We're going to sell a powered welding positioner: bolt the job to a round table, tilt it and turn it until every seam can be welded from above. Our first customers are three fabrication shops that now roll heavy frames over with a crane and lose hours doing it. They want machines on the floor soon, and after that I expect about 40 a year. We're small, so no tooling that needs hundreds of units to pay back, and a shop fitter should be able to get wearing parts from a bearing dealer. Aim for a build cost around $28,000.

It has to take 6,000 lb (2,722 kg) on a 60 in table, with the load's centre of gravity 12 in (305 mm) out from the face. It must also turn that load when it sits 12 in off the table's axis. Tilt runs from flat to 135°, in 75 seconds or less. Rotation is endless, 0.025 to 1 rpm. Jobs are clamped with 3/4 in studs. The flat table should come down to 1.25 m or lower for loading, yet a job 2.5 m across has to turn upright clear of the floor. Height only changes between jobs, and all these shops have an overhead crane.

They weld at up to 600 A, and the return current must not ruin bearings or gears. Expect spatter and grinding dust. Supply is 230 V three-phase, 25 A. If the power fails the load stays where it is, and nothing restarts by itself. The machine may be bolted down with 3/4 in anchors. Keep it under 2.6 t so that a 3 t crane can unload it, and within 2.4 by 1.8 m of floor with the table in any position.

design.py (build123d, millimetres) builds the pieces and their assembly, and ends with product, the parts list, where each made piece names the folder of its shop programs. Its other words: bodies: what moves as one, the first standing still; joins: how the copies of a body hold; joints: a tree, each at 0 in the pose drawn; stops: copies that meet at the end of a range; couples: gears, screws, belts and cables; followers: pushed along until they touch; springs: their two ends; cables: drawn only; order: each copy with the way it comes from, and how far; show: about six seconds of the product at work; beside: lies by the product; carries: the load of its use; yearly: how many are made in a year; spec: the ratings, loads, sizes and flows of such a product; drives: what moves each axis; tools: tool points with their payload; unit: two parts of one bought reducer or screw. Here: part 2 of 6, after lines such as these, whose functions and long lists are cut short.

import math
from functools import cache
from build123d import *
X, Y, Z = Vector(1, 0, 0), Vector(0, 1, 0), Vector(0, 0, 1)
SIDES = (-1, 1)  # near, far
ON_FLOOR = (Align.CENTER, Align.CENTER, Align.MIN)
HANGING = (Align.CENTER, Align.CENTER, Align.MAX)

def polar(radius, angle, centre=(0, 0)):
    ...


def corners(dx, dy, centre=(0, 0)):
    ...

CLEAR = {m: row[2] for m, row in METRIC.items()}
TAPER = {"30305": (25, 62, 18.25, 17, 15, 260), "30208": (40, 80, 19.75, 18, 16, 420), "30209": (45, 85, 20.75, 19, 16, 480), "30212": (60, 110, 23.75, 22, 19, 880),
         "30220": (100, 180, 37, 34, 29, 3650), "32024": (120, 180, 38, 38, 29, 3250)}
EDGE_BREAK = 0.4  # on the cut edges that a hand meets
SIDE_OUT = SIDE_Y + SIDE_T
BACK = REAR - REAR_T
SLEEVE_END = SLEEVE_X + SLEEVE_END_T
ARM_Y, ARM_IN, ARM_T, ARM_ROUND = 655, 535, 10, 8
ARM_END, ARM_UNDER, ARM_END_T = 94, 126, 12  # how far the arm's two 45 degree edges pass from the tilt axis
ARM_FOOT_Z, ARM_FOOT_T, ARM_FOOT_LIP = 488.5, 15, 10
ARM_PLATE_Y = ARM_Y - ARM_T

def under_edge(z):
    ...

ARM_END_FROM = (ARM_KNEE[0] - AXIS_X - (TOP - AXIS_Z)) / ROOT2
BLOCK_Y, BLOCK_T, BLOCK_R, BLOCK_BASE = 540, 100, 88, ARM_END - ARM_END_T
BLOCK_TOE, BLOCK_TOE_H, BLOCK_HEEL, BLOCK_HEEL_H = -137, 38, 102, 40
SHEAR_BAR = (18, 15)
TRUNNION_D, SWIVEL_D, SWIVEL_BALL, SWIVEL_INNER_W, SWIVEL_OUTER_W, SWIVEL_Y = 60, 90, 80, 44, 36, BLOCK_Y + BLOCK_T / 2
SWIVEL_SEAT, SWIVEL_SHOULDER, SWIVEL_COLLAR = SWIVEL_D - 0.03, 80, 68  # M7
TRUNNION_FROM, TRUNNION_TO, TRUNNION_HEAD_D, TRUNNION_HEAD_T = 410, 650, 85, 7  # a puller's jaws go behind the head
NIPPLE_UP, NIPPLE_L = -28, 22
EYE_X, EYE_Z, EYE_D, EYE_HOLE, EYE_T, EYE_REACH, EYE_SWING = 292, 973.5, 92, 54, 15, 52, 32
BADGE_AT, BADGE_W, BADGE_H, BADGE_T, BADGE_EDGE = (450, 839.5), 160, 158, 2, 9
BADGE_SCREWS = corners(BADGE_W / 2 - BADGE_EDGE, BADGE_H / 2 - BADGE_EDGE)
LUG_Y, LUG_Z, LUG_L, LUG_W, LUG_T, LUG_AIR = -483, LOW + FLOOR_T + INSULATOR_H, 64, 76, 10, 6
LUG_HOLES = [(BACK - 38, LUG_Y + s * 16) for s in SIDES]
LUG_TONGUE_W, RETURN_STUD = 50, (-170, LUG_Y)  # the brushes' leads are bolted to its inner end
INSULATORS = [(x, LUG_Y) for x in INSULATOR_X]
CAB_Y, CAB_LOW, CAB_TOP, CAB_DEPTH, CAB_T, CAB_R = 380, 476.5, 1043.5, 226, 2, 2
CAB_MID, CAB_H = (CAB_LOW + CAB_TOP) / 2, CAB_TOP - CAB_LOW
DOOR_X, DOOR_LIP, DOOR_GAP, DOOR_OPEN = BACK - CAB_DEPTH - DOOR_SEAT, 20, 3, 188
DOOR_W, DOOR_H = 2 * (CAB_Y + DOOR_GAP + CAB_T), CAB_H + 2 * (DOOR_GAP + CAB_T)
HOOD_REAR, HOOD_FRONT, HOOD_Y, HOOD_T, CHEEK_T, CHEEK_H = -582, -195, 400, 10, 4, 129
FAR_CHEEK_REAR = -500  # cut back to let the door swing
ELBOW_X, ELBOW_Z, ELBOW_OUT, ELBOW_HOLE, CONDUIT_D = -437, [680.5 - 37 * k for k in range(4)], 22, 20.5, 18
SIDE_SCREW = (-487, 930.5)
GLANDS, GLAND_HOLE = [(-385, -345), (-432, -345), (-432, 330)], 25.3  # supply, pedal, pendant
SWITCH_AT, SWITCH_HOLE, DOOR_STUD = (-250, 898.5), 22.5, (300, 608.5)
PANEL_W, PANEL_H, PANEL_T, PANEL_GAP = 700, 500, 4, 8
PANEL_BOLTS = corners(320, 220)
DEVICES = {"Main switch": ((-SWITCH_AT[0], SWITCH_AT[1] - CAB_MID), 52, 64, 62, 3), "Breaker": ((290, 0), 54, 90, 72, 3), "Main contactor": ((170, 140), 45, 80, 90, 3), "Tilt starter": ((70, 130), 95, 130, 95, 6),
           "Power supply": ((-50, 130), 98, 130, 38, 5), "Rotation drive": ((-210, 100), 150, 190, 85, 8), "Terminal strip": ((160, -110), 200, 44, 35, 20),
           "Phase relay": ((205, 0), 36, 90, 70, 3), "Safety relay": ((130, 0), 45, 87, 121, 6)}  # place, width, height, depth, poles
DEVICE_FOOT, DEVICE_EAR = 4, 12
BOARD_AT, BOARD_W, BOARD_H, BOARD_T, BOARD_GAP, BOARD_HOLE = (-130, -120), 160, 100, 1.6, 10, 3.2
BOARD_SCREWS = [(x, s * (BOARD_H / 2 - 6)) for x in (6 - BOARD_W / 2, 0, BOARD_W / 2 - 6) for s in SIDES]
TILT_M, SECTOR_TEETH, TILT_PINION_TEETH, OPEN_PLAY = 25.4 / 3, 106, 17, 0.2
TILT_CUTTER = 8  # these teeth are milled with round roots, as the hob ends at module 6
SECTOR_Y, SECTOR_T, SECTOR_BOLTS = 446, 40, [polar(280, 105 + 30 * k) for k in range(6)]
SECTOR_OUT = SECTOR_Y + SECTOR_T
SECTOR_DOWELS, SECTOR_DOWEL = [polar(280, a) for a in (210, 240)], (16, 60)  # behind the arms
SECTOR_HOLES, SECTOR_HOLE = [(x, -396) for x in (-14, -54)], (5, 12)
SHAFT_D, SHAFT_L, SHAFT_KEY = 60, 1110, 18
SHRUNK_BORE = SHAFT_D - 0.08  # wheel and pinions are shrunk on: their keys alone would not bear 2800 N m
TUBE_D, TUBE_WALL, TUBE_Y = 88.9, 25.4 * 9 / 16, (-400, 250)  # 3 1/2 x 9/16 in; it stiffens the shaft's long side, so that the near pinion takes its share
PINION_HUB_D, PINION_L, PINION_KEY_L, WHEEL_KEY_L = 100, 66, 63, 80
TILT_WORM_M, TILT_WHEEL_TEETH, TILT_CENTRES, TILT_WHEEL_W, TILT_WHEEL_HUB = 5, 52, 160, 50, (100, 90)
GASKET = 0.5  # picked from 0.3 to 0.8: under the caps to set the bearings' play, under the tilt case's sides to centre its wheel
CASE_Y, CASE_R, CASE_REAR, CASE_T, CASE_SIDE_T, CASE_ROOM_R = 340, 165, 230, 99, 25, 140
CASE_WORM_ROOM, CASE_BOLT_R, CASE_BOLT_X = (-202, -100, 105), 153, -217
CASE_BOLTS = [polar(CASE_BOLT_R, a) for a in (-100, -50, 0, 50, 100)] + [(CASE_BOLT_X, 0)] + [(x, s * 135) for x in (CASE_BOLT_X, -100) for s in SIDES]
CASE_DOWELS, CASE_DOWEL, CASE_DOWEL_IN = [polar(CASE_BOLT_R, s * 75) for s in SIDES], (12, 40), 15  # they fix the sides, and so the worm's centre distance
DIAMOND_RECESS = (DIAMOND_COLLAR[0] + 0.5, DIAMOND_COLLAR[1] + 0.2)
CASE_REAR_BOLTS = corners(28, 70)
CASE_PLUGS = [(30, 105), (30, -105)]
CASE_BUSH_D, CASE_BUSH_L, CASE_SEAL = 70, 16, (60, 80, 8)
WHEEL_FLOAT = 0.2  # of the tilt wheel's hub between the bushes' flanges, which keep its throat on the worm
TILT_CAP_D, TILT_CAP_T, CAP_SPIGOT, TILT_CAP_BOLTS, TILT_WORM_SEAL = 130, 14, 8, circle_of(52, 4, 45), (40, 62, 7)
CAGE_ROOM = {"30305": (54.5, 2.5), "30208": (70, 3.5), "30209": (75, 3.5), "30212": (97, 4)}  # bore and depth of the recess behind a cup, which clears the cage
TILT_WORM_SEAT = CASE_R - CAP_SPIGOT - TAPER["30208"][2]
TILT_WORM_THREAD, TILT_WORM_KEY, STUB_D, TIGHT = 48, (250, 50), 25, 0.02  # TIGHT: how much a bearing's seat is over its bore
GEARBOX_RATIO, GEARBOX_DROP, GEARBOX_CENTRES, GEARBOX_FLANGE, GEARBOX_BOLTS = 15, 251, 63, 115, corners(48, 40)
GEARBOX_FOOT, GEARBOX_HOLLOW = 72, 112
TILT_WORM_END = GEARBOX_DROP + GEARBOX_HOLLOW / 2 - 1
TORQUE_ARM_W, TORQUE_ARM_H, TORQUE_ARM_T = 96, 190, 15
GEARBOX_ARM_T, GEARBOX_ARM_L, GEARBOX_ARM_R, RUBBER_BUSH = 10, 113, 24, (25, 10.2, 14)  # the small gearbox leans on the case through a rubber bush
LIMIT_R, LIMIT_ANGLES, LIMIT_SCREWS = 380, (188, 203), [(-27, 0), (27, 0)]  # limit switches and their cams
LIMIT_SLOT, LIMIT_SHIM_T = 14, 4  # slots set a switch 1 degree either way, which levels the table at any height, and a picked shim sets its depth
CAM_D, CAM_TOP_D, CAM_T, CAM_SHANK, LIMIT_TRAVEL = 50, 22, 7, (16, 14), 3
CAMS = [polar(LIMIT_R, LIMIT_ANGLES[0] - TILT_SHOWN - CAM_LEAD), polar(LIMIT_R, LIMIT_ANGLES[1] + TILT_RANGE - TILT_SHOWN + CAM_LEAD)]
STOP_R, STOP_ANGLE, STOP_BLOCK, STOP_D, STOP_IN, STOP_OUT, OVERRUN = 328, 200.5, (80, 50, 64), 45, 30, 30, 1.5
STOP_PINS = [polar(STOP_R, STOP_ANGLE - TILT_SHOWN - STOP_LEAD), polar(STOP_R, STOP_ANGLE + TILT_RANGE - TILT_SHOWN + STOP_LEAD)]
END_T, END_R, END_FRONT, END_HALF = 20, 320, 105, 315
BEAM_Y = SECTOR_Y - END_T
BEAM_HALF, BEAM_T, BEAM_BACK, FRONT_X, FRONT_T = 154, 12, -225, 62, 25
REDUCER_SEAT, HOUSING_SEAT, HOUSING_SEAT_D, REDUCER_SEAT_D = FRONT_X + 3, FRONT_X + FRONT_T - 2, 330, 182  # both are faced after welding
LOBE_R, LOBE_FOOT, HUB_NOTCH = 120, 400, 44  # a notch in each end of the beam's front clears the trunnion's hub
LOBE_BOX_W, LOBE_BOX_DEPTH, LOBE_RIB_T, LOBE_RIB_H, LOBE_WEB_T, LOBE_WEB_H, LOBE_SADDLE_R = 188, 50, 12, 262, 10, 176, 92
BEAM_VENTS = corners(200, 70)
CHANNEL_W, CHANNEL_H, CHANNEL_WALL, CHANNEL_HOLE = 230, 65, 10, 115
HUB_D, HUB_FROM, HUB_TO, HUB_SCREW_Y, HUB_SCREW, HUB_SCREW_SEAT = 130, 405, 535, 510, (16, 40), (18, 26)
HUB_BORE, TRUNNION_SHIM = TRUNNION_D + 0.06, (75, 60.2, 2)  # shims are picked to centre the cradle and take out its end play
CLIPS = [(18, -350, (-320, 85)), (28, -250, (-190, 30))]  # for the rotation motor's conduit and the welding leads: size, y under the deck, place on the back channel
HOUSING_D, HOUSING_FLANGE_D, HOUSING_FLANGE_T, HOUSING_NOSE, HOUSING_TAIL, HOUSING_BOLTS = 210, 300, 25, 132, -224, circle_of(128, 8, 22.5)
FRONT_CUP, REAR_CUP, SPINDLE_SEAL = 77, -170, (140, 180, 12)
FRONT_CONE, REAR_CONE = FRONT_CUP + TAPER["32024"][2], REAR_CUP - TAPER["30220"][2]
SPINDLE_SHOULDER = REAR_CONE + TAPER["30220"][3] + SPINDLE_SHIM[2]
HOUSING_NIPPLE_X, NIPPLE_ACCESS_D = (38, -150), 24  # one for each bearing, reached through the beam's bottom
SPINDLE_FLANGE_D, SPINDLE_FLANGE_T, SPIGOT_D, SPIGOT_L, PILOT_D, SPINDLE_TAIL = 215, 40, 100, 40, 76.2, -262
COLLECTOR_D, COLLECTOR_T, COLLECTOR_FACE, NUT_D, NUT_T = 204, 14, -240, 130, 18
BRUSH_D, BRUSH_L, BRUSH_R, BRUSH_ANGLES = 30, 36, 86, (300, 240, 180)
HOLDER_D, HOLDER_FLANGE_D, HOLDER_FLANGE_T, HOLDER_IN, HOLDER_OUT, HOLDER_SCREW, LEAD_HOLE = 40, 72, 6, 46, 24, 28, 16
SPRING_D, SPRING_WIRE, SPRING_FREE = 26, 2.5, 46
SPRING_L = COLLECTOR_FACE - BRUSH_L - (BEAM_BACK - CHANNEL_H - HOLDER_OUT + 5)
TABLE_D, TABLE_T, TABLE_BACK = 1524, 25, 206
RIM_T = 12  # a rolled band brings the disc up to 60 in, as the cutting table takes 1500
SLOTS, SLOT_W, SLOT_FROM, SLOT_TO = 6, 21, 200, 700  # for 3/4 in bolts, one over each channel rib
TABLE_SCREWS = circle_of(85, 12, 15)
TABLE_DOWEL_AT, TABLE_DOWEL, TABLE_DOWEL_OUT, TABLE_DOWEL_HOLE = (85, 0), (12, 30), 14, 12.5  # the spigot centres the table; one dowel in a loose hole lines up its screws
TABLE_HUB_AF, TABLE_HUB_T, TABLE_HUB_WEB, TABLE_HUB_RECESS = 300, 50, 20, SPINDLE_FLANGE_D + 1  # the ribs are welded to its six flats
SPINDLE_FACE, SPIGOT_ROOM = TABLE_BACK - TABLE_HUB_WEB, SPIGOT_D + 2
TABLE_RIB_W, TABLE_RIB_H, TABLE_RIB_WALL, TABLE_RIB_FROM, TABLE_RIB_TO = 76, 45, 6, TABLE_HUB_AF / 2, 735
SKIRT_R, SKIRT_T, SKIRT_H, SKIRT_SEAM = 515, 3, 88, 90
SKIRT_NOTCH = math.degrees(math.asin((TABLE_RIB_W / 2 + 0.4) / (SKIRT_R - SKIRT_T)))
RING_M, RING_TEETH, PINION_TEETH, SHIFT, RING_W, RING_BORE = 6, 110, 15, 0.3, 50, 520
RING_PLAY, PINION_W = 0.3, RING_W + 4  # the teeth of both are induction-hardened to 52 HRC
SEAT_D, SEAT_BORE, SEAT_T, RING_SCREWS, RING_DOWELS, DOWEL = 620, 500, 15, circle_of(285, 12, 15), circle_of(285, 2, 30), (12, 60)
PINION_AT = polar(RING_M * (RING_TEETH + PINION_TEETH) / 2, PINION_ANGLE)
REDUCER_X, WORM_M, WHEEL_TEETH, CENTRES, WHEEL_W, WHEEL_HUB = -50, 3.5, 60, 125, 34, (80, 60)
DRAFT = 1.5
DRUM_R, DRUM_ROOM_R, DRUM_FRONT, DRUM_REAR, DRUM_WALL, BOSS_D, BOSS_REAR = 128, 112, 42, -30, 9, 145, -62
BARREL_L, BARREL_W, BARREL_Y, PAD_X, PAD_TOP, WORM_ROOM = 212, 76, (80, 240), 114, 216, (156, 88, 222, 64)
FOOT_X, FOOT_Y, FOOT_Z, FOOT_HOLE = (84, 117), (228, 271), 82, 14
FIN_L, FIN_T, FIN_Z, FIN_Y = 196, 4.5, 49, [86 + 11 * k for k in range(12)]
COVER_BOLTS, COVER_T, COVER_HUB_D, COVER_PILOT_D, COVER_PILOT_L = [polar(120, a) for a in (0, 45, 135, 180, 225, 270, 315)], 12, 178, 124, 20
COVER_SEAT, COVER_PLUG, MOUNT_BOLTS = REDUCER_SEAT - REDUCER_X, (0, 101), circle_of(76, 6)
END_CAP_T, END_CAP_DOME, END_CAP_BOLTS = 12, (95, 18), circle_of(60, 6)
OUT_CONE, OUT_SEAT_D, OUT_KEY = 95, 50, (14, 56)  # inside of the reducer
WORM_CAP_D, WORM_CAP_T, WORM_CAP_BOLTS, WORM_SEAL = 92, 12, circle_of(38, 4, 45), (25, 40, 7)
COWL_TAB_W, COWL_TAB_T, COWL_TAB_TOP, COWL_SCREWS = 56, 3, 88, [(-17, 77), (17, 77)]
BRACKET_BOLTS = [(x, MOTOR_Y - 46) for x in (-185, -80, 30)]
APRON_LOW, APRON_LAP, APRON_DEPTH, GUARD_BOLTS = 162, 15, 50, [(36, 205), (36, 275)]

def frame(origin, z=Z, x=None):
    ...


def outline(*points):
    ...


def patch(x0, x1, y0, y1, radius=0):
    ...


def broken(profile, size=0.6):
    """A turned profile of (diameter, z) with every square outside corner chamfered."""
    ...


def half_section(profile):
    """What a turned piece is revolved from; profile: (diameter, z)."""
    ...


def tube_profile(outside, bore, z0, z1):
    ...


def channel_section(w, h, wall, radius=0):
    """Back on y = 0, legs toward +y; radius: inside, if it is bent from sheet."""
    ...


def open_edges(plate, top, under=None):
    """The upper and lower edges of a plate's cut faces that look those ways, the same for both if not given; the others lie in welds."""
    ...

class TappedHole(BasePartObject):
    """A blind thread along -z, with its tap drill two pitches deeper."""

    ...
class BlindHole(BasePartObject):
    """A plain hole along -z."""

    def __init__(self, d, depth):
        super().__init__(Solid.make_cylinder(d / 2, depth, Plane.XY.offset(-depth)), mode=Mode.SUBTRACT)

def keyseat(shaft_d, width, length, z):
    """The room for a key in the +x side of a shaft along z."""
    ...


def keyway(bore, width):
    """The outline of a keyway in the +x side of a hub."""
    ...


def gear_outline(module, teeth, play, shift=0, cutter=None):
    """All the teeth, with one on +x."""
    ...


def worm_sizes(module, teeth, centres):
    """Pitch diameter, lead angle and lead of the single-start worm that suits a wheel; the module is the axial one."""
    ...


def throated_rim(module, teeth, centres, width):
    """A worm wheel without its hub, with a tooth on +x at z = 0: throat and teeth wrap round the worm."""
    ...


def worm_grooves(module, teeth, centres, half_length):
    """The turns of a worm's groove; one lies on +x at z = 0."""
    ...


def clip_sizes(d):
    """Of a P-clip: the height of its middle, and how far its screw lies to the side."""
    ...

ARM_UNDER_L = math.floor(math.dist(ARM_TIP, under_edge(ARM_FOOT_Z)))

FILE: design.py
def make_arm_underside():
    with BuildPart() as plate:
        extrude(patch(0, ARM_UNDER_L, 0, ARM_PLATE_Y - SIDE_OUT), ARM_T)
    return plate.part


def make_arm_foot():
    with BuildPart() as plate:
        extrude(patch(SLEEVE_END, round(under_edge(ARM_FOOT_Z)[0]), 0, ARM_Y + ARM_FOOT_LIP - SIDE_OUT), ARM_FOOT_T)
        with Locations((SLEEVE_END + 60, (ARM_PLATE_Y - SIDE_OUT) / 2)):
            Hole(16 / 2)  # vent and drain
    return plate.part


def make_arm_end():
    with BuildPart() as plate:
        extrude(patch(ARM_END_FROM, ARM_UNDER, 0, ARM_Y - ARM_IN), ARM_END_T)
    return plate.part


def make_shear_bar():
    with BuildPart() as bar:
        Box(*SHEAR_BAR, BLOCK_T, align=(Align.MIN, Align.MIN, Align.CENTER))
    return bar.part


def block_outline():
    foot = BLOCK_TOE_H - BLOCK_BASE
    with BuildSketch() as sketch:
        Polygon((BLOCK_TOE, -BLOCK_BASE), (BLOCK_HEEL, -BLOCK_BASE), (BLOCK_HEEL, BLOCK_HEEL_H), (0, BLOCK_HEEL_H), (0, 0), (-BLOCK_R, 0), (-BLOCK_R, foot), (BLOCK_TOE, foot), align=None)
        Circle(BLOCK_R)
        add(patch(-200, 200, -200, -BLOCK_BASE), mode=Mode.SUBTRACT)
    return sketch.sketch


NIPPLE = frame((-BLOCK_R, NIPPLE_UP, 0), -X)


SWIVEL_MOUTH, SWIVEL_DEPTH = (SWIVEL_D + 1, (BLOCK_T - SWIVEL_OUTER_W) / 2), (BLOCK_T + SWIVEL_OUTER_W) / 2
GREASE_WAY = (5, BLOCK_R - 30)


def make_trunnion_block(side=-1):
    """The bearing goes in from the cradle's side, up to a shoulder."""
    with BuildPart() as block:
        extrude(block_outline(), BLOCK_T / 2, both=True)
        Hole(SWIVEL_SHOULDER / 2)
        with Locations(frame((0, 0, side * BLOCK_T / 2), Z * side)):
            BlindHole(SWIVEL_SEAT, SWIVEL_DEPTH)
            BlindHole(*SWIVEL_MOUTH)
        with Locations(NIPPLE):
            TappedHole(8, 10)
            BlindHole(*GREASE_WAY)
    return block.part


def make_far_trunnion_block():
    return make_trunnion_block(side=1)


SWIVEL_FROM, SWIVEL_TO, TRUNNION_NECK = SWIVEL_Y - SWIVEL_INNER_W / 2, SWIVEL_Y + SWIVEL_INNER_W / 2, TRUNNION_TO - TRUNNION_HEAD_T
TRUNNION_SPACER = broken([(SWIVEL_COLLAR, SWIVEL_FROM), (SWIVEL_COLLAR, SWIVEL_FROM - 6), (SWIVEL_D - 1, SWIVEL_FROM - 6), (SWIVEL_D - 1, HUB_TO + TRUNNION_SHIM[2]),
                          (TRUNNION_D + 0.2, HUB_TO + TRUNNION_SHIM[2]), (TRUNNION_D + 0.2, SWIVEL_FROM)])


def make_trunnion_spacer():
    """Lies between hub and bearing, and keeps spatter out of the block."""
    with BuildPart() as spacer:
        revolve(half_section(TRUNNION_SPACER), Axis.Z)
    return spacer.part


TRUNNION_FIT = TRUNNION_D - 0.02  # g6
TRUNNION_PIN = broken([(0, TRUNNION_TO), (TRUNNION_HEAD_D - 4, TRUNNION_TO), (TRUNNION_HEAD_D, TRUNNION_TO - 2), (TRUNNION_HEAD_D, TRUNNION_NECK), (SWIVEL_COLLAR, TRUNNION_NECK), (SWIVEL_COLLAR, SWIVEL_TO),
                       (TRUNNION_FIT, SWIVEL_TO), (TRUNNION_FIT, TRUNNION_FROM + 3), (TRUNNION_FIT - 6, TRUNNION_FROM), (0, TRUNNION_FROM)])


def make_trunnion_pin():
    with BuildPart() as pin:
        revolve(half_section(TRUNNION_PIN), Axis.Z)
        add(keyseat(TRUNNION_D, *HUB_SCREW_SEAT, HUB_SCREW_Y), mode=Mode.SUBTRACT)  # takes the hub's set screw
    return pin.part


def make_lifting_eye():
    with BuildPart() as eye:
        with BuildSketch():
            Circle(EYE_D / 2)
            add(patch(-EYE_REACH, 0, -EYE_D / 2, EYE_D / 2))
        extrude(amount=EYE_T)
        Hole(EYE_HOLE / 2)
    return eye.part


def make_name_plate():
    with BuildPart() as plate:
        extrude(patch(-BADGE_W / 2, BADGE_W / 2, -BADGE_H / 2, BADGE_H / 2, 3), BADGE_T)
        with Locations(*BADGE_SCREWS):
            Hole(CLEAR[4] / 2)
    return plate.part


def make_earth_lug():
    """The welder's return lead is bolted to its outer end; the seats of both leads are masked from the paint."""
    with BuildPart() as lug:
        with BuildSketch():
            add(patch(BACK - LUG_L, BACK - LUG_AIR, LUG_Y - LUG_W / 2, LUG_Y + LUG_W / 2, 3))
            add(patch(BACK - LUG_L / 2, RETURN_STUD[0] + 20, LUG_Y - LUG_TONGUE_W / 2, LUG_Y + LUG_TONGUE_W / 2, 3))
        extrude(amount=LUG_T)
        with Locations(*LUG_HOLES, RETURN_STUD):
            Hole(CLEAR[12] / 2)
        with Locations(*INSULATORS):
            Hole(CLEAR[10] / 2)
    return lug.part


# Cabinet

def make_hood():
    with BuildPart() as hood:
        extrude(patch(HOOD_REAR, HOOD_FRONT, CHEEK_T - HOOD_Y, HOOD_Y - CHEEK_T), HOOD_T)
        chamfer(open_edges(hood, [X, -X, Y, -Y], [-X, Y, -Y]), EDGE_BREAK)
    return hood.part


def make_hood_cheek(rear=HOOD_REAR):
    """Laps the hood's edge; its slope passes above the upper latch's lever."""
    with BuildPart() as cheek:
        extrude(outline((0, 0), (rear - BACK, 0), (rear - BACK, -2), (0, -CHEEK_H)), CHEEK_T)
    return cheek.part


def make_far_hood_cheek():
    return make_hood_cheek(FAR_CHEEK_REAR)


CAB_SIDE_HOLES = [(ELBOW_HOLE, BACK - ELBOW_X, z - CAB_MID) for z in ELBOW_Z] + [(CLEAR[6], BACK - SIDE_SCREW[0], SIDE_SCREW[1] - CAB_MID)]  # size, depth from the back, height


def make_cabinet_body():
    """The back lies on z = 0, the near wall at +x."""
    with BuildPart() as body:
        extrude(Plane.XZ * channel_section(2 * CAB_Y, CAB_DEPTH, CAB_T, CAB_R), CAB_H / 2 - CAB_T, both=True)
        with Locations(*PANEL_BOLTS):
            Hole(CLEAR[10] / 2)
        for d, depth, high in CAB_SIDE_HOLES:
            with Locations(frame((CAB_Y, high, depth), X)):
                BlindHole(d, CAB_T)
    return body.part


def make_cabinet_top():
    with BuildPart() as plate:
        extrude(patch(BACK - CAB_DEPTH, BACK, -CAB_Y, CAB_Y, CAB_R + CAB_T), CAB_T)
    return plate.part


def make_cabinet_bottom():
    with BuildPart() as plate:
        extrude(patch(BACK - CAB_DEPTH, BACK, -CAB_Y, CAB_Y, CAB_R + CAB_T), CAB_T)
        with Locations(*GLANDS):
            Hole(GLAND_HOLE / 2)
    return plate.part


DOOR_CORNER = CAB_R + CAB_T + 1
DOOR_HOLES = [(d, y, z - CAB_MID) for d, (y, z) in ((SWITCH_HOLE, SWITCH_AT), (CLEAR[6], DOOR_STUD))]


def make_door():
    """The face lies on z = 0, the four lips rise from it."""
    with BuildPart() as door:
        extrude(Plane.XZ * channel_section(DOOR_W, DOOR_LIP, CAB_T, CAB_R), DOOR_H / 2 - DOOR_CORNER, both=True)
        extrude(Plane.YZ * channel_section(DOOR_H, DOOR_LIP, CAB_T, CAB_R), DOOR_W / 2 - DOOR_CORNER, both=True)
        chamfer(door.edges().group_by(Axis.Z)[-1].filter_by(lambda edge: edge.length > 2 * CAB_T), EDGE_BREAK)
        for d, x, y in DOOR_HOLES:
            with Locations((x, y)):
                Hole(d / 2)
    return door.part


def device_screws(name):
    (x, y), _, high, _, _ = DEVICES[name]
    return [(x, y + s * (high + DEVICE_EAR) / 2) for s in SIDES]


DEVICE_SCREWS = [q for name in DEVICES for q in device_screws(name)]


def make_panel():
    with BuildPart() as panel:
        extrude(patch(-PANEL_W / 2, PANEL_W / 2, -PANEL_H / 2, PANEL_H / 2, 6), PANEL_T)
        with Locations(*PANEL_BOLTS):
            Hole(CLEAR[10] / 2)
        with Locations(*DEVICE_SCREWS):
            Hole(4 / 2)
        with Locations(BOARD_AT):
            with Locations(*BOARD_SCREWS):
                Hole(3 / 2)
    return panel.part


def make_control_board():
    with BuildPart() as board:
        extrude(patch(-BOARD_W / 2, BOARD_W / 2, -BOARD_H / 2, BOARD_H / 2), BOARD_T)
        with Locations(*BOARD_SCREWS):
            Hole(BOARD_HOLE / 2)
    return board.part


# Tilt drive

def make_sector():
    with BuildPart() as sector:
        extrude(gear_outline(TILT_M, SECTOR_TEETH, OPEN_PLAY, cutter=TILT_CUTTER), SECTOR_T, dir=Z)
        split(bisect_by=Plane.YZ, keep=Keep.BOTTOM)
        Hole(HUB_D / 2 + 0.03)
        with Locations(*SECTOR_BOLTS):
            Hole(CLEAR[20] / 2)
        with Locations(*SECTOR_DOWELS):
            Hole(SECTOR_DOWEL[0] / 2)
        with Locations(*[frame((*q, 0), -Z) for q in CAMS]):
            BlindHole(CAM_SHANK[0], CAM_SHANK[1] + 2)
        with Locations(*[frame((*q, 0), -Z) for q in STOP_PINS]):
            BlindHole(STOP_D, STOP_IN)
        with Locations(*[(*q, SECTOR_T) for q in SECTOR_HOLES]):
            BlindHole(*SECTOR_HOLE)
    return sector.part


TILT_PINION_D = round(TILT_M * (TILT_PINION_TEETH + 2), 2)
TILT_PINION = broken([(PINION_HUB_D, PINION_L), (PINION_HUB_D, SECTOR_T), (TILT_PINION_D, SECTOR_T), (TILT_PINION_D, 0), (SHRUNK_BORE, 0), (SHRUNK_BORE, PINION_L)])


def make_tilt_pinion():
    with BuildPart() as pinion:
        revolve(half_section(TILT_PINION), Axis.Z)
        extrude(patch(-100, 100, -100, 100) - gear_outline(TILT_M, TILT_PINION_TEETH, OPEN_PLAY, cutter=TILT_CUTTER), SECTOR_T, dir=Z, mode=Mode.SUBTRACT)
        extrude(keyway(SHAFT_D, SHAFT_KEY), PINION_L, mode=Mode.SUBTRACT)
    return pinion.part


SHAFT_KEYS = [(s * (SECTOR_OUT - PINION_L / 2), PINION_KEY_L) for s in SIDES] + [(-CASE_Y, WHEEL_KEY_L)]  # middle, length


CROSS_SHAFT = broken([(0, SHAFT_L / 2), (SHAFT_D, SHAFT_L / 2), (SHAFT_D, -SHAFT_L / 2), (0, -SHAFT_L / 2)], 0.3)


def make_cross_shaft():
    with BuildPart() as shaft:
        revolve(half_section(CROSS_SHAFT), Axis.Z)
        add([keyseat(SHAFT_D, SHAFT_KEY, length, z) for z, length in SHAFT_KEYS], mode=Mode.SUBTRACT)
    return shaft.part


def make_torque_tube():
    with BuildPart() as tube:
        Cylinder(TUBE_D / 2, TUBE_Y[1] - TUBE_Y[0], align=ON_FLOOR)
        Hole(TUBE_D / 2 - TUBE_WALL)
    return tube.part


def hub_profile(hub, bore):
    return tube_profile(hub[0], bore, -hub[1] / 2, hub[1] / 2)


def make_tilt_wheel():
    with BuildPart() as wheel:
        add(throated_rim(TILT_WORM_M, TILT_WHEEL_TEETH, TILT_CENTRES, TILT_WHEEL_W))
        Hole(TILT_WHEEL_HUB[0] / 2 - 5)
        revolve(half_section(hub_profile(TILT_WHEEL_HUB, SHRUNK_BORE)), Axis.Z)
        extrude(keyway(SHAFT_D, SHAFT_KEY), TILT_WHEEL_HUB[1], both=True, mode=Mode.SUBTRACT)
    return wheel.part


def worm_profile(module, teeth, centres, thread, seat, journal, start, steps, collar=None):
    """A worm's blank: the necks lie under the root, so that the groove runs out at both ends. steps: (diameter, z) out to the driven end; collar: (diameter, width) behind each cone."""
    d = worm_sizes(module, teeth, centres)[0]
    tip, neck = round(d + 2 * module, 1), math.floor(d - 2.5 * module - 0.5)
    lead_in = thread - (tip - neck) / 2
    journal += TIGHT
    shoulder = [(collar[0], seat), (collar[0], seat - collar[1]), (neck, seat - collar[1])] if collar else [(neck, seat)]
    half = [(journal, seat), *shoulder, (neck, thread), (tip, lead_in)]
    return broken([(0, steps[-1][1]), *steps[::-1], *half, *[(across, -z) for across, z in half[::-1]], (journal, start), (0, start)])


TILT_WORM = worm_profile(TILT_WORM_M, TILT_WHEEL_TEETH, TILT_CENTRES, TILT_WORM_THREAD, TILT_WORM_SEAT, 40, CAP_SPIGOT + 1 - CASE_R,
                         [(40 + TIGHT, GEARBOX_DROP - GEARBOX_HOLLOW / 2), (STUB_D, GEARBOX_DROP - GEARBOX_HOLLOW / 2), (STUB_D, TILT_WORM_END)])


def make_tilt_worm():
    with BuildPart() as worm:
        revolve(half_section(TILT_WORM), Axis.Z)
        for turn in worm_grooves(TILT_WORM_M, TILT_WHEEL_TEETH, TILT_CENTRES, TILT_WORM_THREAD):
            add(turn, mode=Mode.SUBTRACT)
        add(keyseat(STUB_D, 8, TILT_WORM_KEY[1], TILT_WORM_KEY[0]), mode=Mode.SUBTRACT)
        with Locations((0, 0, TILT_WORM_END)):
            TappedHole(10, 20)
    return worm.part


def case_outline(grow_ends=0, grow_rear=0, grow_front=0):
    with BuildSketch() as sketch:
        Circle(CASE_R + grow_front)
        add(patch(-CASE_REAR - grow_rear, 0, -CASE_R - grow_ends, CASE_R + grow_ends))
    return sketch.sketch


def case_room():
    with BuildSketch() as sketch:
        Circle(CASE_ROOM_R)
        add(patch(*CASE_WORM_ROOM[:2], -CASE_WORM_ROOM[2], CASE_WORM_ROOM[2], 2))
    return sketch.sketch


GEARBOX_ARM_SEAT = frame((-CASE_REAR, GEARBOX_ARM_L - GEARBOX_DROP, 0), -X)
CASE_ENDS = [frame((-TILT_CENTRES, s * CASE_R, 0), Y * s, X) for s in SIDES]


def make_tilt_case():
    with BuildPart() as case:
        extrude(case_outline() - case_room(), CASE_T / 2, both=True)
        with Locations(*CASE_ENDS):
            BlindHole(TAPER["30208"][1], CASE_R - CASE_WORM_ROOM[2])
            with Locations(*TILT_CAP_BOLTS):
                TappedHole(10, 19)
        with Locations(*[frame((*q, s * CASE_T / 2), Z * s) for q in CASE_BOLTS for s in SIDES]):
            TappedHole(10, 18)
        with Locations(*[frame((-CASE_REAR, z, y), -X) for y, z in CASE_REAR_BOLTS]):
            TappedHole(12, 18)
        with Locations(GEARBOX_ARM_SEAT):
            TappedHole(10, 19)
        with Locations(*CASE_DOWELS):
            Hole(CASE_DOWEL[0] / 2)
        with Locations(*[frame((*CASE_DOWELS[1], s * CASE_T / 2), Z * s) for s in SIDES]):
            BlindHole(*DIAMOND_RECESS)
    return case.part


def make_torque_arm():
    """Bolted to the case's rear face, which lies on z = 0; two lugs for the link are welded on."""
    with BuildPart() as plate:
        extrude(patch(-TORQUE_ARM_W / 2, TORQUE_ARM_W / 2, -TORQUE_ARM_H / 2, TORQUE_ARM_H / 2, 8), TORQUE_ARM_T)
        with Locations(*CASE_REAR_BOLTS):
            Hole(CLEAR[12] / 2)
    return plate.part


def make_gearbox_arm():
    """The gearbox's foot lies on z = 0, its bush toward +y."""
    with BuildPart() as arm:
        with BuildSketch():
            add(patch(-60, 60, -51, 51, 8))
            Polygon((-50, 50), (50, 50), polar(GEARBOX_ARM_R, 30, (0, GEARBOX_ARM_L)), polar(GEARBOX_ARM_R, 150, (0, GEARBOX_ARM_L)), align=None)
            with Locations((0, GEARBOX_ARM_L)):
                Circle(GEARBOX_ARM_R)
        extrude(amount=GEARBOX_ARM_T)
        with Locations(*GEARBOX_BOLTS):
            Hole(CLEAR[8] / 2)
        with Locations((0, GEARBOX_ARM_L)):
            Hole(RUBBER_BUSH[0] / 2)
    return arm.part


def make_tilt_case_side():
    """The inner face lies on z = 0."""
    with BuildPart() as side:
        extrude(case_outline(-1, -1, -1), CASE_SIDE_T)
        Hole(CASE_BUSH_D / 2)
        with Locations((0, 0, CASE_SIDE_T)):
            BlindHole(CASE_SEAL[1], CASE_SEAL[2] + 0.5)
        with Locations(*CASE_BOLTS):
            Hole(CLEAR[10] / 2)
        with Locations(*CASE_DOWELS):
            Hole(CASE_DOWEL[0] / 2)
        with Locations(*CASE_PLUGS):
            Hole(16 / 2)
    return side.part


def flat_gasket(shape, m, bolts):
    with BuildPart() as gasket:
        extrude(shape, GASKET)
        with Locations(*bolts):
            Hole(CLEAR[m] / 2)
    return gasket.part


def annulus(outside, bore):
    with BuildSketch() as sketch:
        Circle(outside / 2)
        Circle(bore / 2, mode=Mode.SUBTRACT)
    return sketch.sketch


def make_tilt_case_gasket():
    with BuildPart() as gasket:
        add(flat_gasket(case_outline(-1, -1, -1) - case_room(), 10, CASE_BOLTS))
        with Locations(*CASE_DOWELS):
            Hole(CASE_DOWEL[0] / 2 + 0.25)
    return gasket.part


def make_tilt_cap_gasket():
    return flat_gasket(annulus(TILT_CAP_D, TAPER["30208"][1] + 0.5), 10, TILT_CAP_BOLTS)


BUSH_PRESS = 0.08
BUSH_FLANGE = (CASE_T + 2 * GASKET - TILT_WHEEL_HUB[1] - WHEEL_FLOAT) / 2
CASE_BUSH = broken([(CASE_BUSH_D + BUSH_PRESS, CASE_BUSH_L), (CASE_BUSH_D + BUSH_PRESS, 0), (90, 0), (90, -BUSH_FLANGE), (SHAFT_D + 0.16, -BUSH_FLANGE), (SHAFT_D + 0.16, CASE_BUSH_L)])


def make_tilt_case_bush():
    with BuildPart() as bush:
        revolve(half_section(CASE_BUSH), Axis.Z)
    return bush.part


def cap_profile(d, thickness, bearing, seal=None):
    """A bearing cap, blind or with a seal: its flange stands on the gasket that lies on z = 0, its spigot presses on the cup."""
    spigot, (recess, deep) = TAPER[bearing][1] - 0.1, CAGE_ROOM[bearing]
    floor = deep - CAP_SPIGOT
    inside = [(seal[0] + 4, floor), (seal[0] + 4, thickness - seal[2] - 0.5), (seal[1], thickness - seal[2] - 0.5), (seal[1], thickness)] if seal else [(0, floor), (0, thickness)]
    return broken([(d, thickness), (d, GASKET), (spigot, GASKET), (spigot, -CAP_SPIGOT), (recess, -CAP_SPIGOT), (recess, floor), *inside])


TILT_SEAL_CAP = cap_profile(TILT_CAP_D, TILT_CAP_T, "30208", TILT_WORM_SEAL)
TILT_BLIND_CAP = cap_profile(TILT_CAP_D, TILT_CAP_T, "30208")


def make_tilt_seal_cap():
    with BuildPart() as cap:
        revolve(half_section(TILT_SEAL_CAP), Axis.Z)
        with Locations(*TILT_CAP_BOLTS):
            Hole(CLEAR[10] / 2)
    return cap.part


def make_tilt_blind_cap():
    """Its nipple greases the worm's upper bearing."""
    with BuildPart() as cap:
        revolve(half_section(TILT_BLIND_CAP), Axis.Z)
        with Locations(*TILT_CAP_BOLTS):
            Hole(CLEAR[10] / 2)
        with Locations((0, 0, TILT_CAP_T)):
            TappedHole(8, 10)
            Hole(GREASE_WAY[0] / 2)
    return cap.part


CAM_FIT = CAM_SHANK[0] + 0.05
LIMIT_CAM = broken([(0, CAM_T), (CAM_TOP_D, CAM_T), (CAM_D, 1), (CAM_D, 0), (CAM_FIT, 0), (CAM_FIT, -CAM_SHANK[1]), (0, -CAM_SHANK[1])], 0.7)


def make_limit_cam():
    with BuildPart() as cam:
        revolve(half_section(LIMIT_CAM), Axis.Z)
    return cam.part


def make_limit_shim():
    with BuildPart() as shim:
        extrude(patch(-40, 40, -20, 20, 4), LIMIT_SHIM_T)
        with Locations(*LIMIT_SCREWS):
            Hole(CLEAR[5] / 2)
    return shim.part


STOP_FIT = STOP_D + 0.06
STOP_PIN = broken([(0, STOP_OUT), (STOP_FIT, STOP_OUT), (STOP_FIT, -STOP_IN), (0, -STOP_IN)], 1)


def make_stop_pin():
    with BuildPart() as pin:
        revolve(half_section(STOP_PIN), Axis.Z)
    return pin.part


# Cradle

def make_end_plate(near=False):
    with BuildPart() as plate:
        with BuildSketch():
            Circle(END_R)
            split(bisect_by=Plane.YZ, keep=Keep.BOTTOM)
            Polygon((0, -END_R), (END_FRONT, -END_HALF), (END_FRONT, END_HALF), (0, END_R), align=None)
        extrude(amount=END_T)
        Hole(HUB_D / 2 + 0.2)
        with Locations(*SECTOR_BOLTS):
            Hole(20 / 2)
        with Locations(*SECTOR_DOWELS):
            Hole(SECTOR_DOWEL[0] / 2)
        if near:
            with Locations(*[frame((*q, 0), -Z) for q in GUARD_BOLTS]):
                TappedHole(8, 12)
    return plate.part


def make_near_end_plate():
    return make_end_plate(near=True)


TRUNNION_HUB = tube_profile(HUB_D, HUB_BORE, HUB_FROM, HUB_TO)


def make_trunnion_hub():
    with BuildPart() as hub:
        revolve(half_section(TRUNNION_HUB), Axis.Z)
        with Locations(frame((HUB_D / 2, 0, HUB_SCREW_Y), X)):
            BlindHole(HUB_SCREW[0], HUB_D / 2)
    return hub.part


def make_beam_flange(top=False):
    with BuildPart() as plate:
        extrude(patch(BEAM_BACK, FRONT_X, -BEAM_Y, BEAM_Y), BEAM_T)
        if top:
            chamfer(open_edges(plate, [-X], []), EDGE_BREAK)
            with Locations(*BRACKET_BOLTS):
                Hole(10 / 2)
        else:
            with Locations(*[(x, 0) for x in HOUSING_NIPPLE_X]):
                Hole(NIPPLE_ACCESS_D / 2)
    return plate.part


def make_beam_top():
    return make_beam_flange(top=True)


HOUSING_BORE, HOUSING_TAIL_BORE = HOUSING_D + 0.18, HOUSING_D + 0.3


def make_beam_back():
    with BuildPart() as plate:
        extrude(patch(-BEAM_Y, BEAM_Y, BEAM_T - BEAM_HALF, BEAM_HALF - BEAM_T), BEAM_T)
        Hole(HOUSING_TAIL_BORE / 2)
        with Locations(*BEAM_VENTS):
            Hole(10 / 2)
    return plate.part


LOBE_H = PINION_AT[1] - BEAM_HALF  # from the beam's top to the pinion's axis


def make_beam_front():
    """Its lobe carries the rotation reducer on its back; the spindle's housing sits on its front."""
    with BuildPart() as plate:
        with BuildSketch():
            add(patch(-BEAM_Y, BEAM_Y, -BEAM_HALF, BEAM_HALF))
            with Locations(PINION_AT):
                Circle(LOBE_R)
                Polygon((-LOBE_R, 0), (-LOBE_FOOT / 2, -LOBE_H), (LOBE_FOOT / 2, -LOBE_H), (LOBE_R, 0), align=None)
            with Locations(*[(s * BEAM_Y, 0) for s in SIDES]):
                RectangleRounded(2 * (BEAM_Y - HUB_FROM + 3), HUB_NOTCH, 3, mode=Mode.SUBTRACT)
        extrude(amount=FRONT_T)
        with Locations((0, 0, FRONT_T)):
            BlindHole(HOUSING_SEAT_D, FRONT_X + FRONT_T - HOUSING_SEAT)
        with Locations((*PINION_AT, FRONT_T)):
            BlindHole(REDUCER_SEAT_D, FRONT_X + FRONT_T - HOUSING_SEAT)  # under the heads of the reducer's bolts
        with Locations(frame((*PINION_AT, 0), -Z)):
            BlindHole(REDUCER_SEAT_D, REDUCER_SEAT - FRONT_X)
        Hole(HOUSING_BORE / 2)
        with Locations(*HOUSING_BOLTS):
            Hole(16 / 2)
        with Locations(PINION_AT):
            Hole(COVER_PILOT_D / 2 + 0.02)
            with Locations(*MOUNT_BOLTS):
                Hole(CLEAR[12] / 2)
    return plate.part


def make_lobe_rib():
    """Stands on the beam's top, with the lobe on x = 0."""
    with BuildPart() as rib:
        extrude(outline((0, 0), (0, LOBE_RIB_H), (-8, LOBE_RIB_H), (-LOBE_BOX_DEPTH, LOBE_H), (-LOBE_BOX_DEPTH, 0)), LOBE_RIB_T)
    return rib.part

def make_lobe_web():
    """Its saddle passes under the hub of the reducer's cover."""
    with BuildPart() as web:
        extrude(patch(-LOBE_BOX_W / 2, LOBE_BOX_W / 2, 0, LOBE_WEB_H), LOBE_WEB_T)
        with Locations((0, LOBE_H)):
            Hole(LOBE_SADDLE_R)
    return web.part


CHANNEL_CLIP_SCREWS = [(z - clip_sizes(d)[1], 0, y) for d, _, (y, z) in CLIPS]


def make_back_channel():
    """Its web lies on y = 0; x runs up the cradle and z across it."""
    with BuildPart() as channel:
        extrude(channel_section(CHANNEL_W, CHANNEL_H, CHANNEL_WALL), BEAM_Y, both=True)
        with Locations(frame((0, 0, 0), -Y, Z)):
            BlindHole(CHANNEL_HOLE, CHANNEL_WALL)
        for angle in BRUSH_ANGLES:
            with Locations(frame((0, 0, 0), -Y, Z) * Rot(0, 0, -angle) * Pos(BRUSH_R, 0)):
                BlindHole(HOLDER_D + 0.5, CHANNEL_WALL)
                with Locations((0, -HOLDER_SCREW), (0, HOLDER_SCREW)):
                    BlindHole(5, CHANNEL_WALL)
        with Locations(*[frame(q, -Y) for q in CHANNEL_CLIP_SCREWS]):
            BlindHole(6, CHANNEL_WALL)
    return channel.part


CUP_SEAT = TAPER["32024"][1] - 0.03  # N7
HOUSING = broken([(HOUSING_D, HOUSING_NOSE), (HOUSING_D, HOUSING_SEAT + HOUSING_FLANGE_T), (HOUSING_FLANGE_D, HOUSING_SEAT + HOUSING_FLANGE_T), (HOUSING_FLANGE_D, HOUSING_SEAT), (HOUSING_D, HOUSING_SEAT), (HOUSING_D, HOUSING_TAIL),
                  (CUP_SEAT, HOUSING_TAIL), (CUP_SEAT, REAR_CUP), (165, REAR_CUP), (165, FRONT_CUP), (CUP_SEAT, FRONT_CUP), (CUP_SEAT, HOUSING_NOSE)], 1)
HOUSING_NIPPLES = [frame((0, -HOUSING_D / 2, x), -Y) for x in HOUSING_NIPPLE_X]


def make_spindle_housing():
    with BuildPart() as housing:
        revolve(half_section(HOUSING), Axis.Z)
        with Locations(*HOUSING_BOLTS):
            Hole(CLEAR[16] / 2)
        with Locations(*HOUSING_NIPPLES):
            TappedHole(8, 10)
            BlindHole(GREASE_WAY[0], HOUSING_D / 2)
    return housing.part


SPINDLE_NOSE, SPINDLE_NECK = SPINDLE_FACE + SPIGOT_L, SPINDLE_FACE - SPINDLE_FLANGE_T
CONE_SEAT = TAPER["32024"][0] + 0.035  # n6
SPINDLE_RELIEF = (96.5, COLLECTOR_FACE + 1, COLLECTOR_FACE + 7)
SPINDLE = broken([(0, SPINDLE_NOSE - 25), (PILOT_D, SPINDLE_NOSE - 25), (PILOT_D, SPINDLE_NOSE), (SPIGOT_D - 0.09, SPINDLE_NOSE), (SPIGOT_D - 0.09, SPINDLE_FACE), (SPINDLE_FLANGE_D, SPINDLE_FACE), (SPINDLE_FLANGE_D, SPINDLE_NECK),
                  (SPINDLE_SEAL[0], SPINDLE_NECK), (SPINDLE_SEAL[0], FRONT_CONE), (CONE_SEAT, FRONT_CONE), (CONE_SEAT, FRONT_CUP - 3), (116, FRONT_CUP - 11), (116, SPINDLE_SHOULDER), (100, SPINDLE_SHOULDER), (100, SPINDLE_TAIL), (0, SPINDLE_TAIL)], 1.5)


def make_spindle():
    """The tail is threaded M100 x 2; the nose has the table's 3 in pilot bore."""
    with BuildPart() as spindle:
        revolve(half_section(SPINDLE), Axis.Z)
        d, z0, z1 = SPINDLE_RELIEF
        revolve(half_section([(d, z0), (110, z0), (110, z1), (d, z1)]), Axis.Z, mode=Mode.SUBTRACT)
        with Locations(*[(*q, SPINDLE_FACE) for q in TABLE_SCREWS]):
            TappedHole(16, 26)
        with Locations((*TABLE_DOWEL_AT, SPINDLE_FACE)):
            BlindHole(TABLE_DOWEL[0], TABLE_DOWEL[1] - TABLE_DOWEL_OUT + 1)
    return spindle.part


COLLECTOR = broken([(SPINDLE_SEAL[0], REAR_CONE), (SPINDLE_SEAL[0], COLLECTOR_FACE + COLLECTOR_T), (COLLECTOR_D, COLLECTOR_FACE + COLLECTOR_T), (COLLECTOR_D, COLLECTOR_FACE), (100.1, COLLECTOR_FACE), (100.1, REAR_CONE)], 1)


def make_collector_ring():
    """Leads the welding current from the spindle and its nut to the brushes, past the bearings; the nut clamps it hard, whatever the load."""
    with BuildPart() as ring:
        revolve(half_section(COLLECTOR), Axis.Z)
    return ring.part


BRUSH_HOLDER = broken([(HOLDER_D, HOLDER_OUT), (HOLDER_D, HOLDER_FLANGE_T), (HOLDER_FLANGE_D, HOLDER_FLANGE_T), (HOLDER_FLANGE_D, 0), (HOLDER_D, 0), (HOLDER_D, -HOLDER_IN),
                       (BRUSH_D + 0.2, -HOLDER_IN), (BRUSH_D + 0.2, HOLDER_OUT - 5), (0, HOLDER_OUT - 5), (0, HOLDER_OUT)])


def make_brush_holder():
    with BuildPart() as holder:
        revolve(half_section(BRUSH_HOLDER), Axis.Z)
        Hole(LEAD_HOLE / 2)
        with Locations((0, -HOLDER_SCREW), (0, HOLDER_SCREW)):
            Hole(CLEAR[5] / 2)
    return holder.part


def make_brush_spring():
    with BuildPart() as spring:
        Cylinder(SPRING_D / 2, SPRING_L, align=ON_FLOOR)
        Hole(SPRING_D / 2 - SPRING_WIRE)
    return spring.part


# Table

def make_table_plate():
    """Its work face is machined after welding and left bare, as the welding current leaves the work through it."""
    with BuildPart() as plate:
        with BuildSketch():
            Circle(TABLE_D / 2 - RIM_T)
            with PolarLocations((SLOT_FROM + SLOT_TO) / 2, SLOTS):
                SlotOverall(SLOT_TO - SLOT_FROM, SLOT_W, mode=Mode.SUBTRACT)
        extrude(amount=TABLE_T)
        chamfer([edge for wire in plate.faces().sort_by(Axis.Z)[0].inner_wires() for edge in wire.edges()], EDGE_BREAK)
        Hole(SPIGOT_ROOM / 2)
        chamfer([edge for wire in plate.faces().sort_by(Axis.Z)[-1].inner_wires() for edge in wire.edges()], EDGE_BREAK)
        with Locations(*[(*q, TABLE_T) for q in TABLE_SCREWS]):
            CounterSinkHole(CLEAR[16] / 2, 18, TABLE_T, 90)
    return plate.part


def hub_outline():
    with BuildSketch() as sketch:
        RegularPolygon(TABLE_HUB_AF / 2, SLOTS, major_radius=False, rotation=180 / SLOTS)
    return sketch.sketch


def make_table_hub():
    """Its seat on the spindle's flange lies on z = 0."""
    with BuildPart() as hub:
        extrude(Pos(0, 0, TABLE_HUB_WEB) * hub_outline(), -TABLE_HUB_T)
        BlindHole(TABLE_HUB_RECESS, TABLE_HUB_T)
        Hole(SPIGOT_D / 2)
        with Locations(*TABLE_SCREWS):
            Hole(CLEAR[16] / 2)
        with Locations(TABLE_DOWEL_AT):
            Hole(TABLE_DOWEL_HOLE / 2)
    return hub.part


def make_table_rim():
    with BuildPart() as rim:
        Cylinder(TABLE_D / 2, TABLE_T, align=ON_FLOOR)
        Hole(TABLE_D / 2 - RIM_T)
    return rim.part


def make_table_rib():
    """The nuts of the clamping studs slide into its hollow from the outer end."""
    with BuildPart() as rib:
        extrude(channel_section(TABLE_RIB_W, TABLE_RIB_H, TABLE_RIB_WALL), TABLE_RIB_TO - TABLE_RIB_FROM)
        chamfer(rib.edges().group_by(Axis.Z)[-1], EDGE_BREAK)
    return rib.part


SKIRT_RIBS = [(k + 0.5) * 360 / SLOTS for k in range(SLOTS // 2)]


def make_skirt_half():
    inner = 2 * (SKIRT_R - SKIRT_T)
    with BuildPart() as skirt:
        revolve(half_section([(inner, 0), (2 * SKIRT_R, 0), (2 * SKIRT_R, SKIRT_H), (inner, SKIRT_H)]), Axis.Z, 180)
        for angle in SKIRT_RIBS:
            notch = outline((0, 0), polar(2 * SKIRT_R, angle - SKIRT_NOTCH), polar(2 * SKIRT_R, angle + SKIRT_NOTCH))
            extrude(Pos(0, 0, SKIRT_H - TABLE_RIB_H - 0.4) * notch, SKIRT_H, mode=Mode.SUBTRACT)
    return skirt.part


def make_gear_seat():
    with BuildPart() as seat:
        Cylinder(SEAT_D / 2, SEAT_T, align=ON_FLOOR)
        Hole(SEAT_BORE / 2)
        with Locations(*RING_SCREWS, *RING_DOWELS):
            Hole(12 / 2)
    return seat.part


RING_D, RING_SINK = RING_M * (RING_TEETH + 2 - 2 * SHIFT), (20, 13)


def make_ring_gear():
    with BuildPart() as gear:
        extrude(gear_outline(RING_M, RING_TEETH, RING_PLAY, -SHIFT), RING_W, dir=Z)
        Hole(RING_BORE / 2)
        with Locations(*[frame((*q, 0), -Z) for q in RING_SCREWS]):
            CounterBoreHole(CLEAR[12] / 2, RING_SINK[0] / 2, RING_SINK[1], RING_W)
        with Locations(*RING_DOWELS):
            Hole(DOWEL[0] / 2)
    return gear.part


# Rotation drive

def drafted(sketch, front, rear):
    """A part of the casting, drawn both ways from the parting on z = 0."""
    return [extrude(sketch, abs(z), dir=Z * math.copysign(1, z), taper=DRAFT, mode=Mode.PRIVATE) for z in (front, rear) if z]


def reducer_body(stock=0):
    """The casting's outside; stock stands on the faces that are machined."""
    lean = math.tan(math.radians(DRAFT))
    front, rear = DRUM_FRONT + stock, BOSS_REAR - stock
    with BuildPart() as body:
        revolve(half_section([(0, front), (2 * (DRUM_R - front * lean), front), (2 * DRUM_R, 0), (2 * (DRUM_R + (DRUM_REAR + 8) * lean), DRUM_REAR + 8), (2 * DRUM_R - 17, DRUM_REAR),
                              (BOSS_D + 10, DRUM_REAR), (BOSS_D + 2, DRUM_REAR - 4), (BOSS_D + 2 + 2 * (rear - DRUM_REAR + 4) * lean, rear), (0, rear)]), Axis.Z)
        with BuildSketch(mode=Mode.PRIVATE) as barrel:
            add(patch(-BARREL_L / 2, BARREL_L / 2, *BARREL_Y))
            add(patch(-PAD_X - stock - 2, PAD_X + stock + 2, BARREL_Y[0], PAD_TOP))
            add(patch(-FOOT_X[1] + 10, FOOT_X[1] - 10, FOOT_Y[0] + 2, BARREL_Y[1] + 6))
        add(drafted(barrel.sketch, BARREL_W / 2, -BARREL_W / 2))
        for s in SIDES:
            add(drafted(patch(s * FOOT_X[0], s * FOOT_X[1], *FOOT_Y, 4), FOOT_Z, -FOOT_Z))
        for y in FIN_Y:
            add(drafted(patch(-FIN_L / 2, FIN_L / 2, y - FIN_T / 2 - FIN_Z * lean, y + FIN_T / 2 + FIN_Z * lean), FIN_Z * (y > DRUM_R + 10), -FIN_Z))
    return body.part


def reducer_room(stock=0, prints=1):
    """The casting's inside: the core, with the bores left small by stock."""
    long, y0, y1, wide = WORM_ROOM
    with BuildPart() as room:
        with Locations((0, 0, DRUM_REAR + DRUM_WALL)):
            Cylinder(DRUM_ROOM_R, 50, align=ON_FLOOR)
        fillet(room.edges().group_by(Axis.Z)[0], 3)
        with Locations((0, 0, DRUM_FRONT - 14)):
            Cylinder(DRUM_ROOM_R - stock, 14 + prints, align=ON_FLOOR)
        Cylinder(TAPER["30209"][1] / 2 - stock, prints - BOSS_REAR, align=HANGING)
        with BuildPart() as worm_room:
            extrude(patch(-long / 2, long / 2, y0, y1, 10), wide / 2, both=True)
            fillet(worm_room.edges().filter_by(Axis.Z, reverse=True), 4)
        with Locations(frame((0, CENTRES, 0), X)):
            Cylinder(TAPER["30305"][1] / 2 - stock, 2 * (PAD_X + 2 + prints))
    return room.part


PADS = [frame((s * PAD_X, CENTRES, 0), X * s, Z * -s) for s in SIDES]  # y toward the feet
FOOT_HOLES = [frame((x, FOOT_Y[1], z), Y) for x, z in corners(sum(FOOT_X) / 2, FOOT_Z - 20)]


def make_reducer_case():
    with BuildPart() as case:
        add(reducer_body())
        add(reducer_room(), mode=Mode.SUBTRACT)
        for pad in PADS:
            extrude(pad * patch(-60, 60, BARREL_Y[0] - CENTRES - 3, PAD_TOP - CENTRES + 3), 5, mode=Mode.SUBTRACT)
        with Locations(*PADS):
            with Locations(*WORM_CAP_BOLTS):
                TappedHole(6, 15)
        with Locations(PADS[1]):
            with Locations(*COWL_SCREWS):
                TappedHole(6, 12)
        with Locations(*[(*q, DRUM_FRONT) for q in COVER_BOLTS]):
            TappedHole(8, 15)
        with Locations(*[frame((*q, BOSS_REAR), -Z) for q in END_CAP_BOLTS]):
            TappedHole(8, 15)
        with Locations(*FOOT_HOLES):
            BlindHole(FOOT_HOLE, FOOT_Y[1] - FOOT_Y[0])
    return case.part


COVER_END = COVER_SEAT + COVER_PILOT_L
OUT_CUP = OUT_CONE + TAPER["30212"][2]
OUT_CAGE_D, OUT_CAGE_END = CAGE_ROOM["30212"][0], OUT_CUP + CAGE_ROOM["30212"][1]
REDUCER_COVER = broken([(COVER_PILOT_D - 0.1, COVER_END), (COVER_PILOT_D - 0.1, COVER_SEAT), (COVER_HUB_D, COVER_SEAT), (COVER_HUB_D, DRUM_FRONT + COVER_T), (2 * DRUM_R - 2, DRUM_FRONT + COVER_T), (2 * DRUM_R - 2, DRUM_FRONT + GASKET),
                        (2 * DRUM_ROOM_R - 0.15, DRUM_FRONT + GASKET), (2 * DRUM_ROOM_R - 0.15, DRUM_FRONT - 6), (109.97, DRUM_FRONT - 6), (109.97, OUT_CUP),
                        (OUT_CAGE_D, OUT_CUP), (OUT_CAGE_D, OUT_CAGE_END), (66, OUT_CAGE_END), (66, COVER_END - 8.5), (CASE_SEAL[1], COVER_END - 8.5), (CASE_SEAL[1], COVER_END)])


def make_reducer_cover():
    """Closes the case, holds the pinion's bearing and mounts the reducer on the beam."""
    with BuildPart() as cover:
        revolve(half_section(REDUCER_COVER), Axis.Z)
        with Locations(*COVER_BOLTS):
            Hole(CLEAR[8] / 2)
        with Locations(COVER_PLUG):
            Hole(16 / 2)
        with Locations(*[(*q, COVER_SEAT) for q in MOUNT_BOLTS]):
            TappedHole(12, 23)
    return cover.part


OUT_REAR_CUP = -WHEEL_HUB[1] / 2 - TAPER["30209"][2]
END_CAP_TOP = END_CAP_T + END_CAP_DOME[1]
END_CAP = broken([(0, END_CAP_TOP), (END_CAP_DOME[0] - 5, END_CAP_TOP), (END_CAP_DOME[0], END_CAP_TOP - 2.5), (END_CAP_DOME[0], END_CAP_T), (BOSS_D, END_CAP_T), (BOSS_D, GASKET), (84.9, GASKET), (84.9, BOSS_REAR - OUT_REAR_CUP),
                  (CAGE_ROOM["30209"][0], BOSS_REAR - OUT_REAR_CUP), (CAGE_ROOM["30209"][0], END_CAP_T), (0, END_CAP_T)])


def make_reducer_end_cap():
    with BuildPart() as cap:
        revolve(half_section(END_CAP), Axis.Z)
        with Locations(*END_CAP_BOLTS):
            Hole(CLEAR[8] / 2)
    return cap.part


WORM_CAP = cap_profile(WORM_CAP_D, WORM_CAP_T, "30305", WORM_SEAL)


def make_worm_cap():
    with BuildPart() as cap:
        revolve(half_section(WORM_CAP), Axis.Z)
        with Locations(*WORM_CAP_BOLTS):
            Hole(CLEAR[6] / 2)
    return cap.part


def make_cover_gasket():
    return flat_gasket(annulus(2 * DRUM_R - 2, 2 * DRUM_ROOM_R + 0.5), 8, COVER_BOLTS)


def make_end_cap_gasket():
    return flat_gasket(annulus(BOSS_D, TAPER["30209"][1] + 0.5), 8, END_CAP_BOLTS)


def make_worm_cap_gasket():
    return flat_gasket(annulus(WORM_CAP_D, TAPER["30305"][1] + 0.5), 6, WORM_CAP_BOLTS)
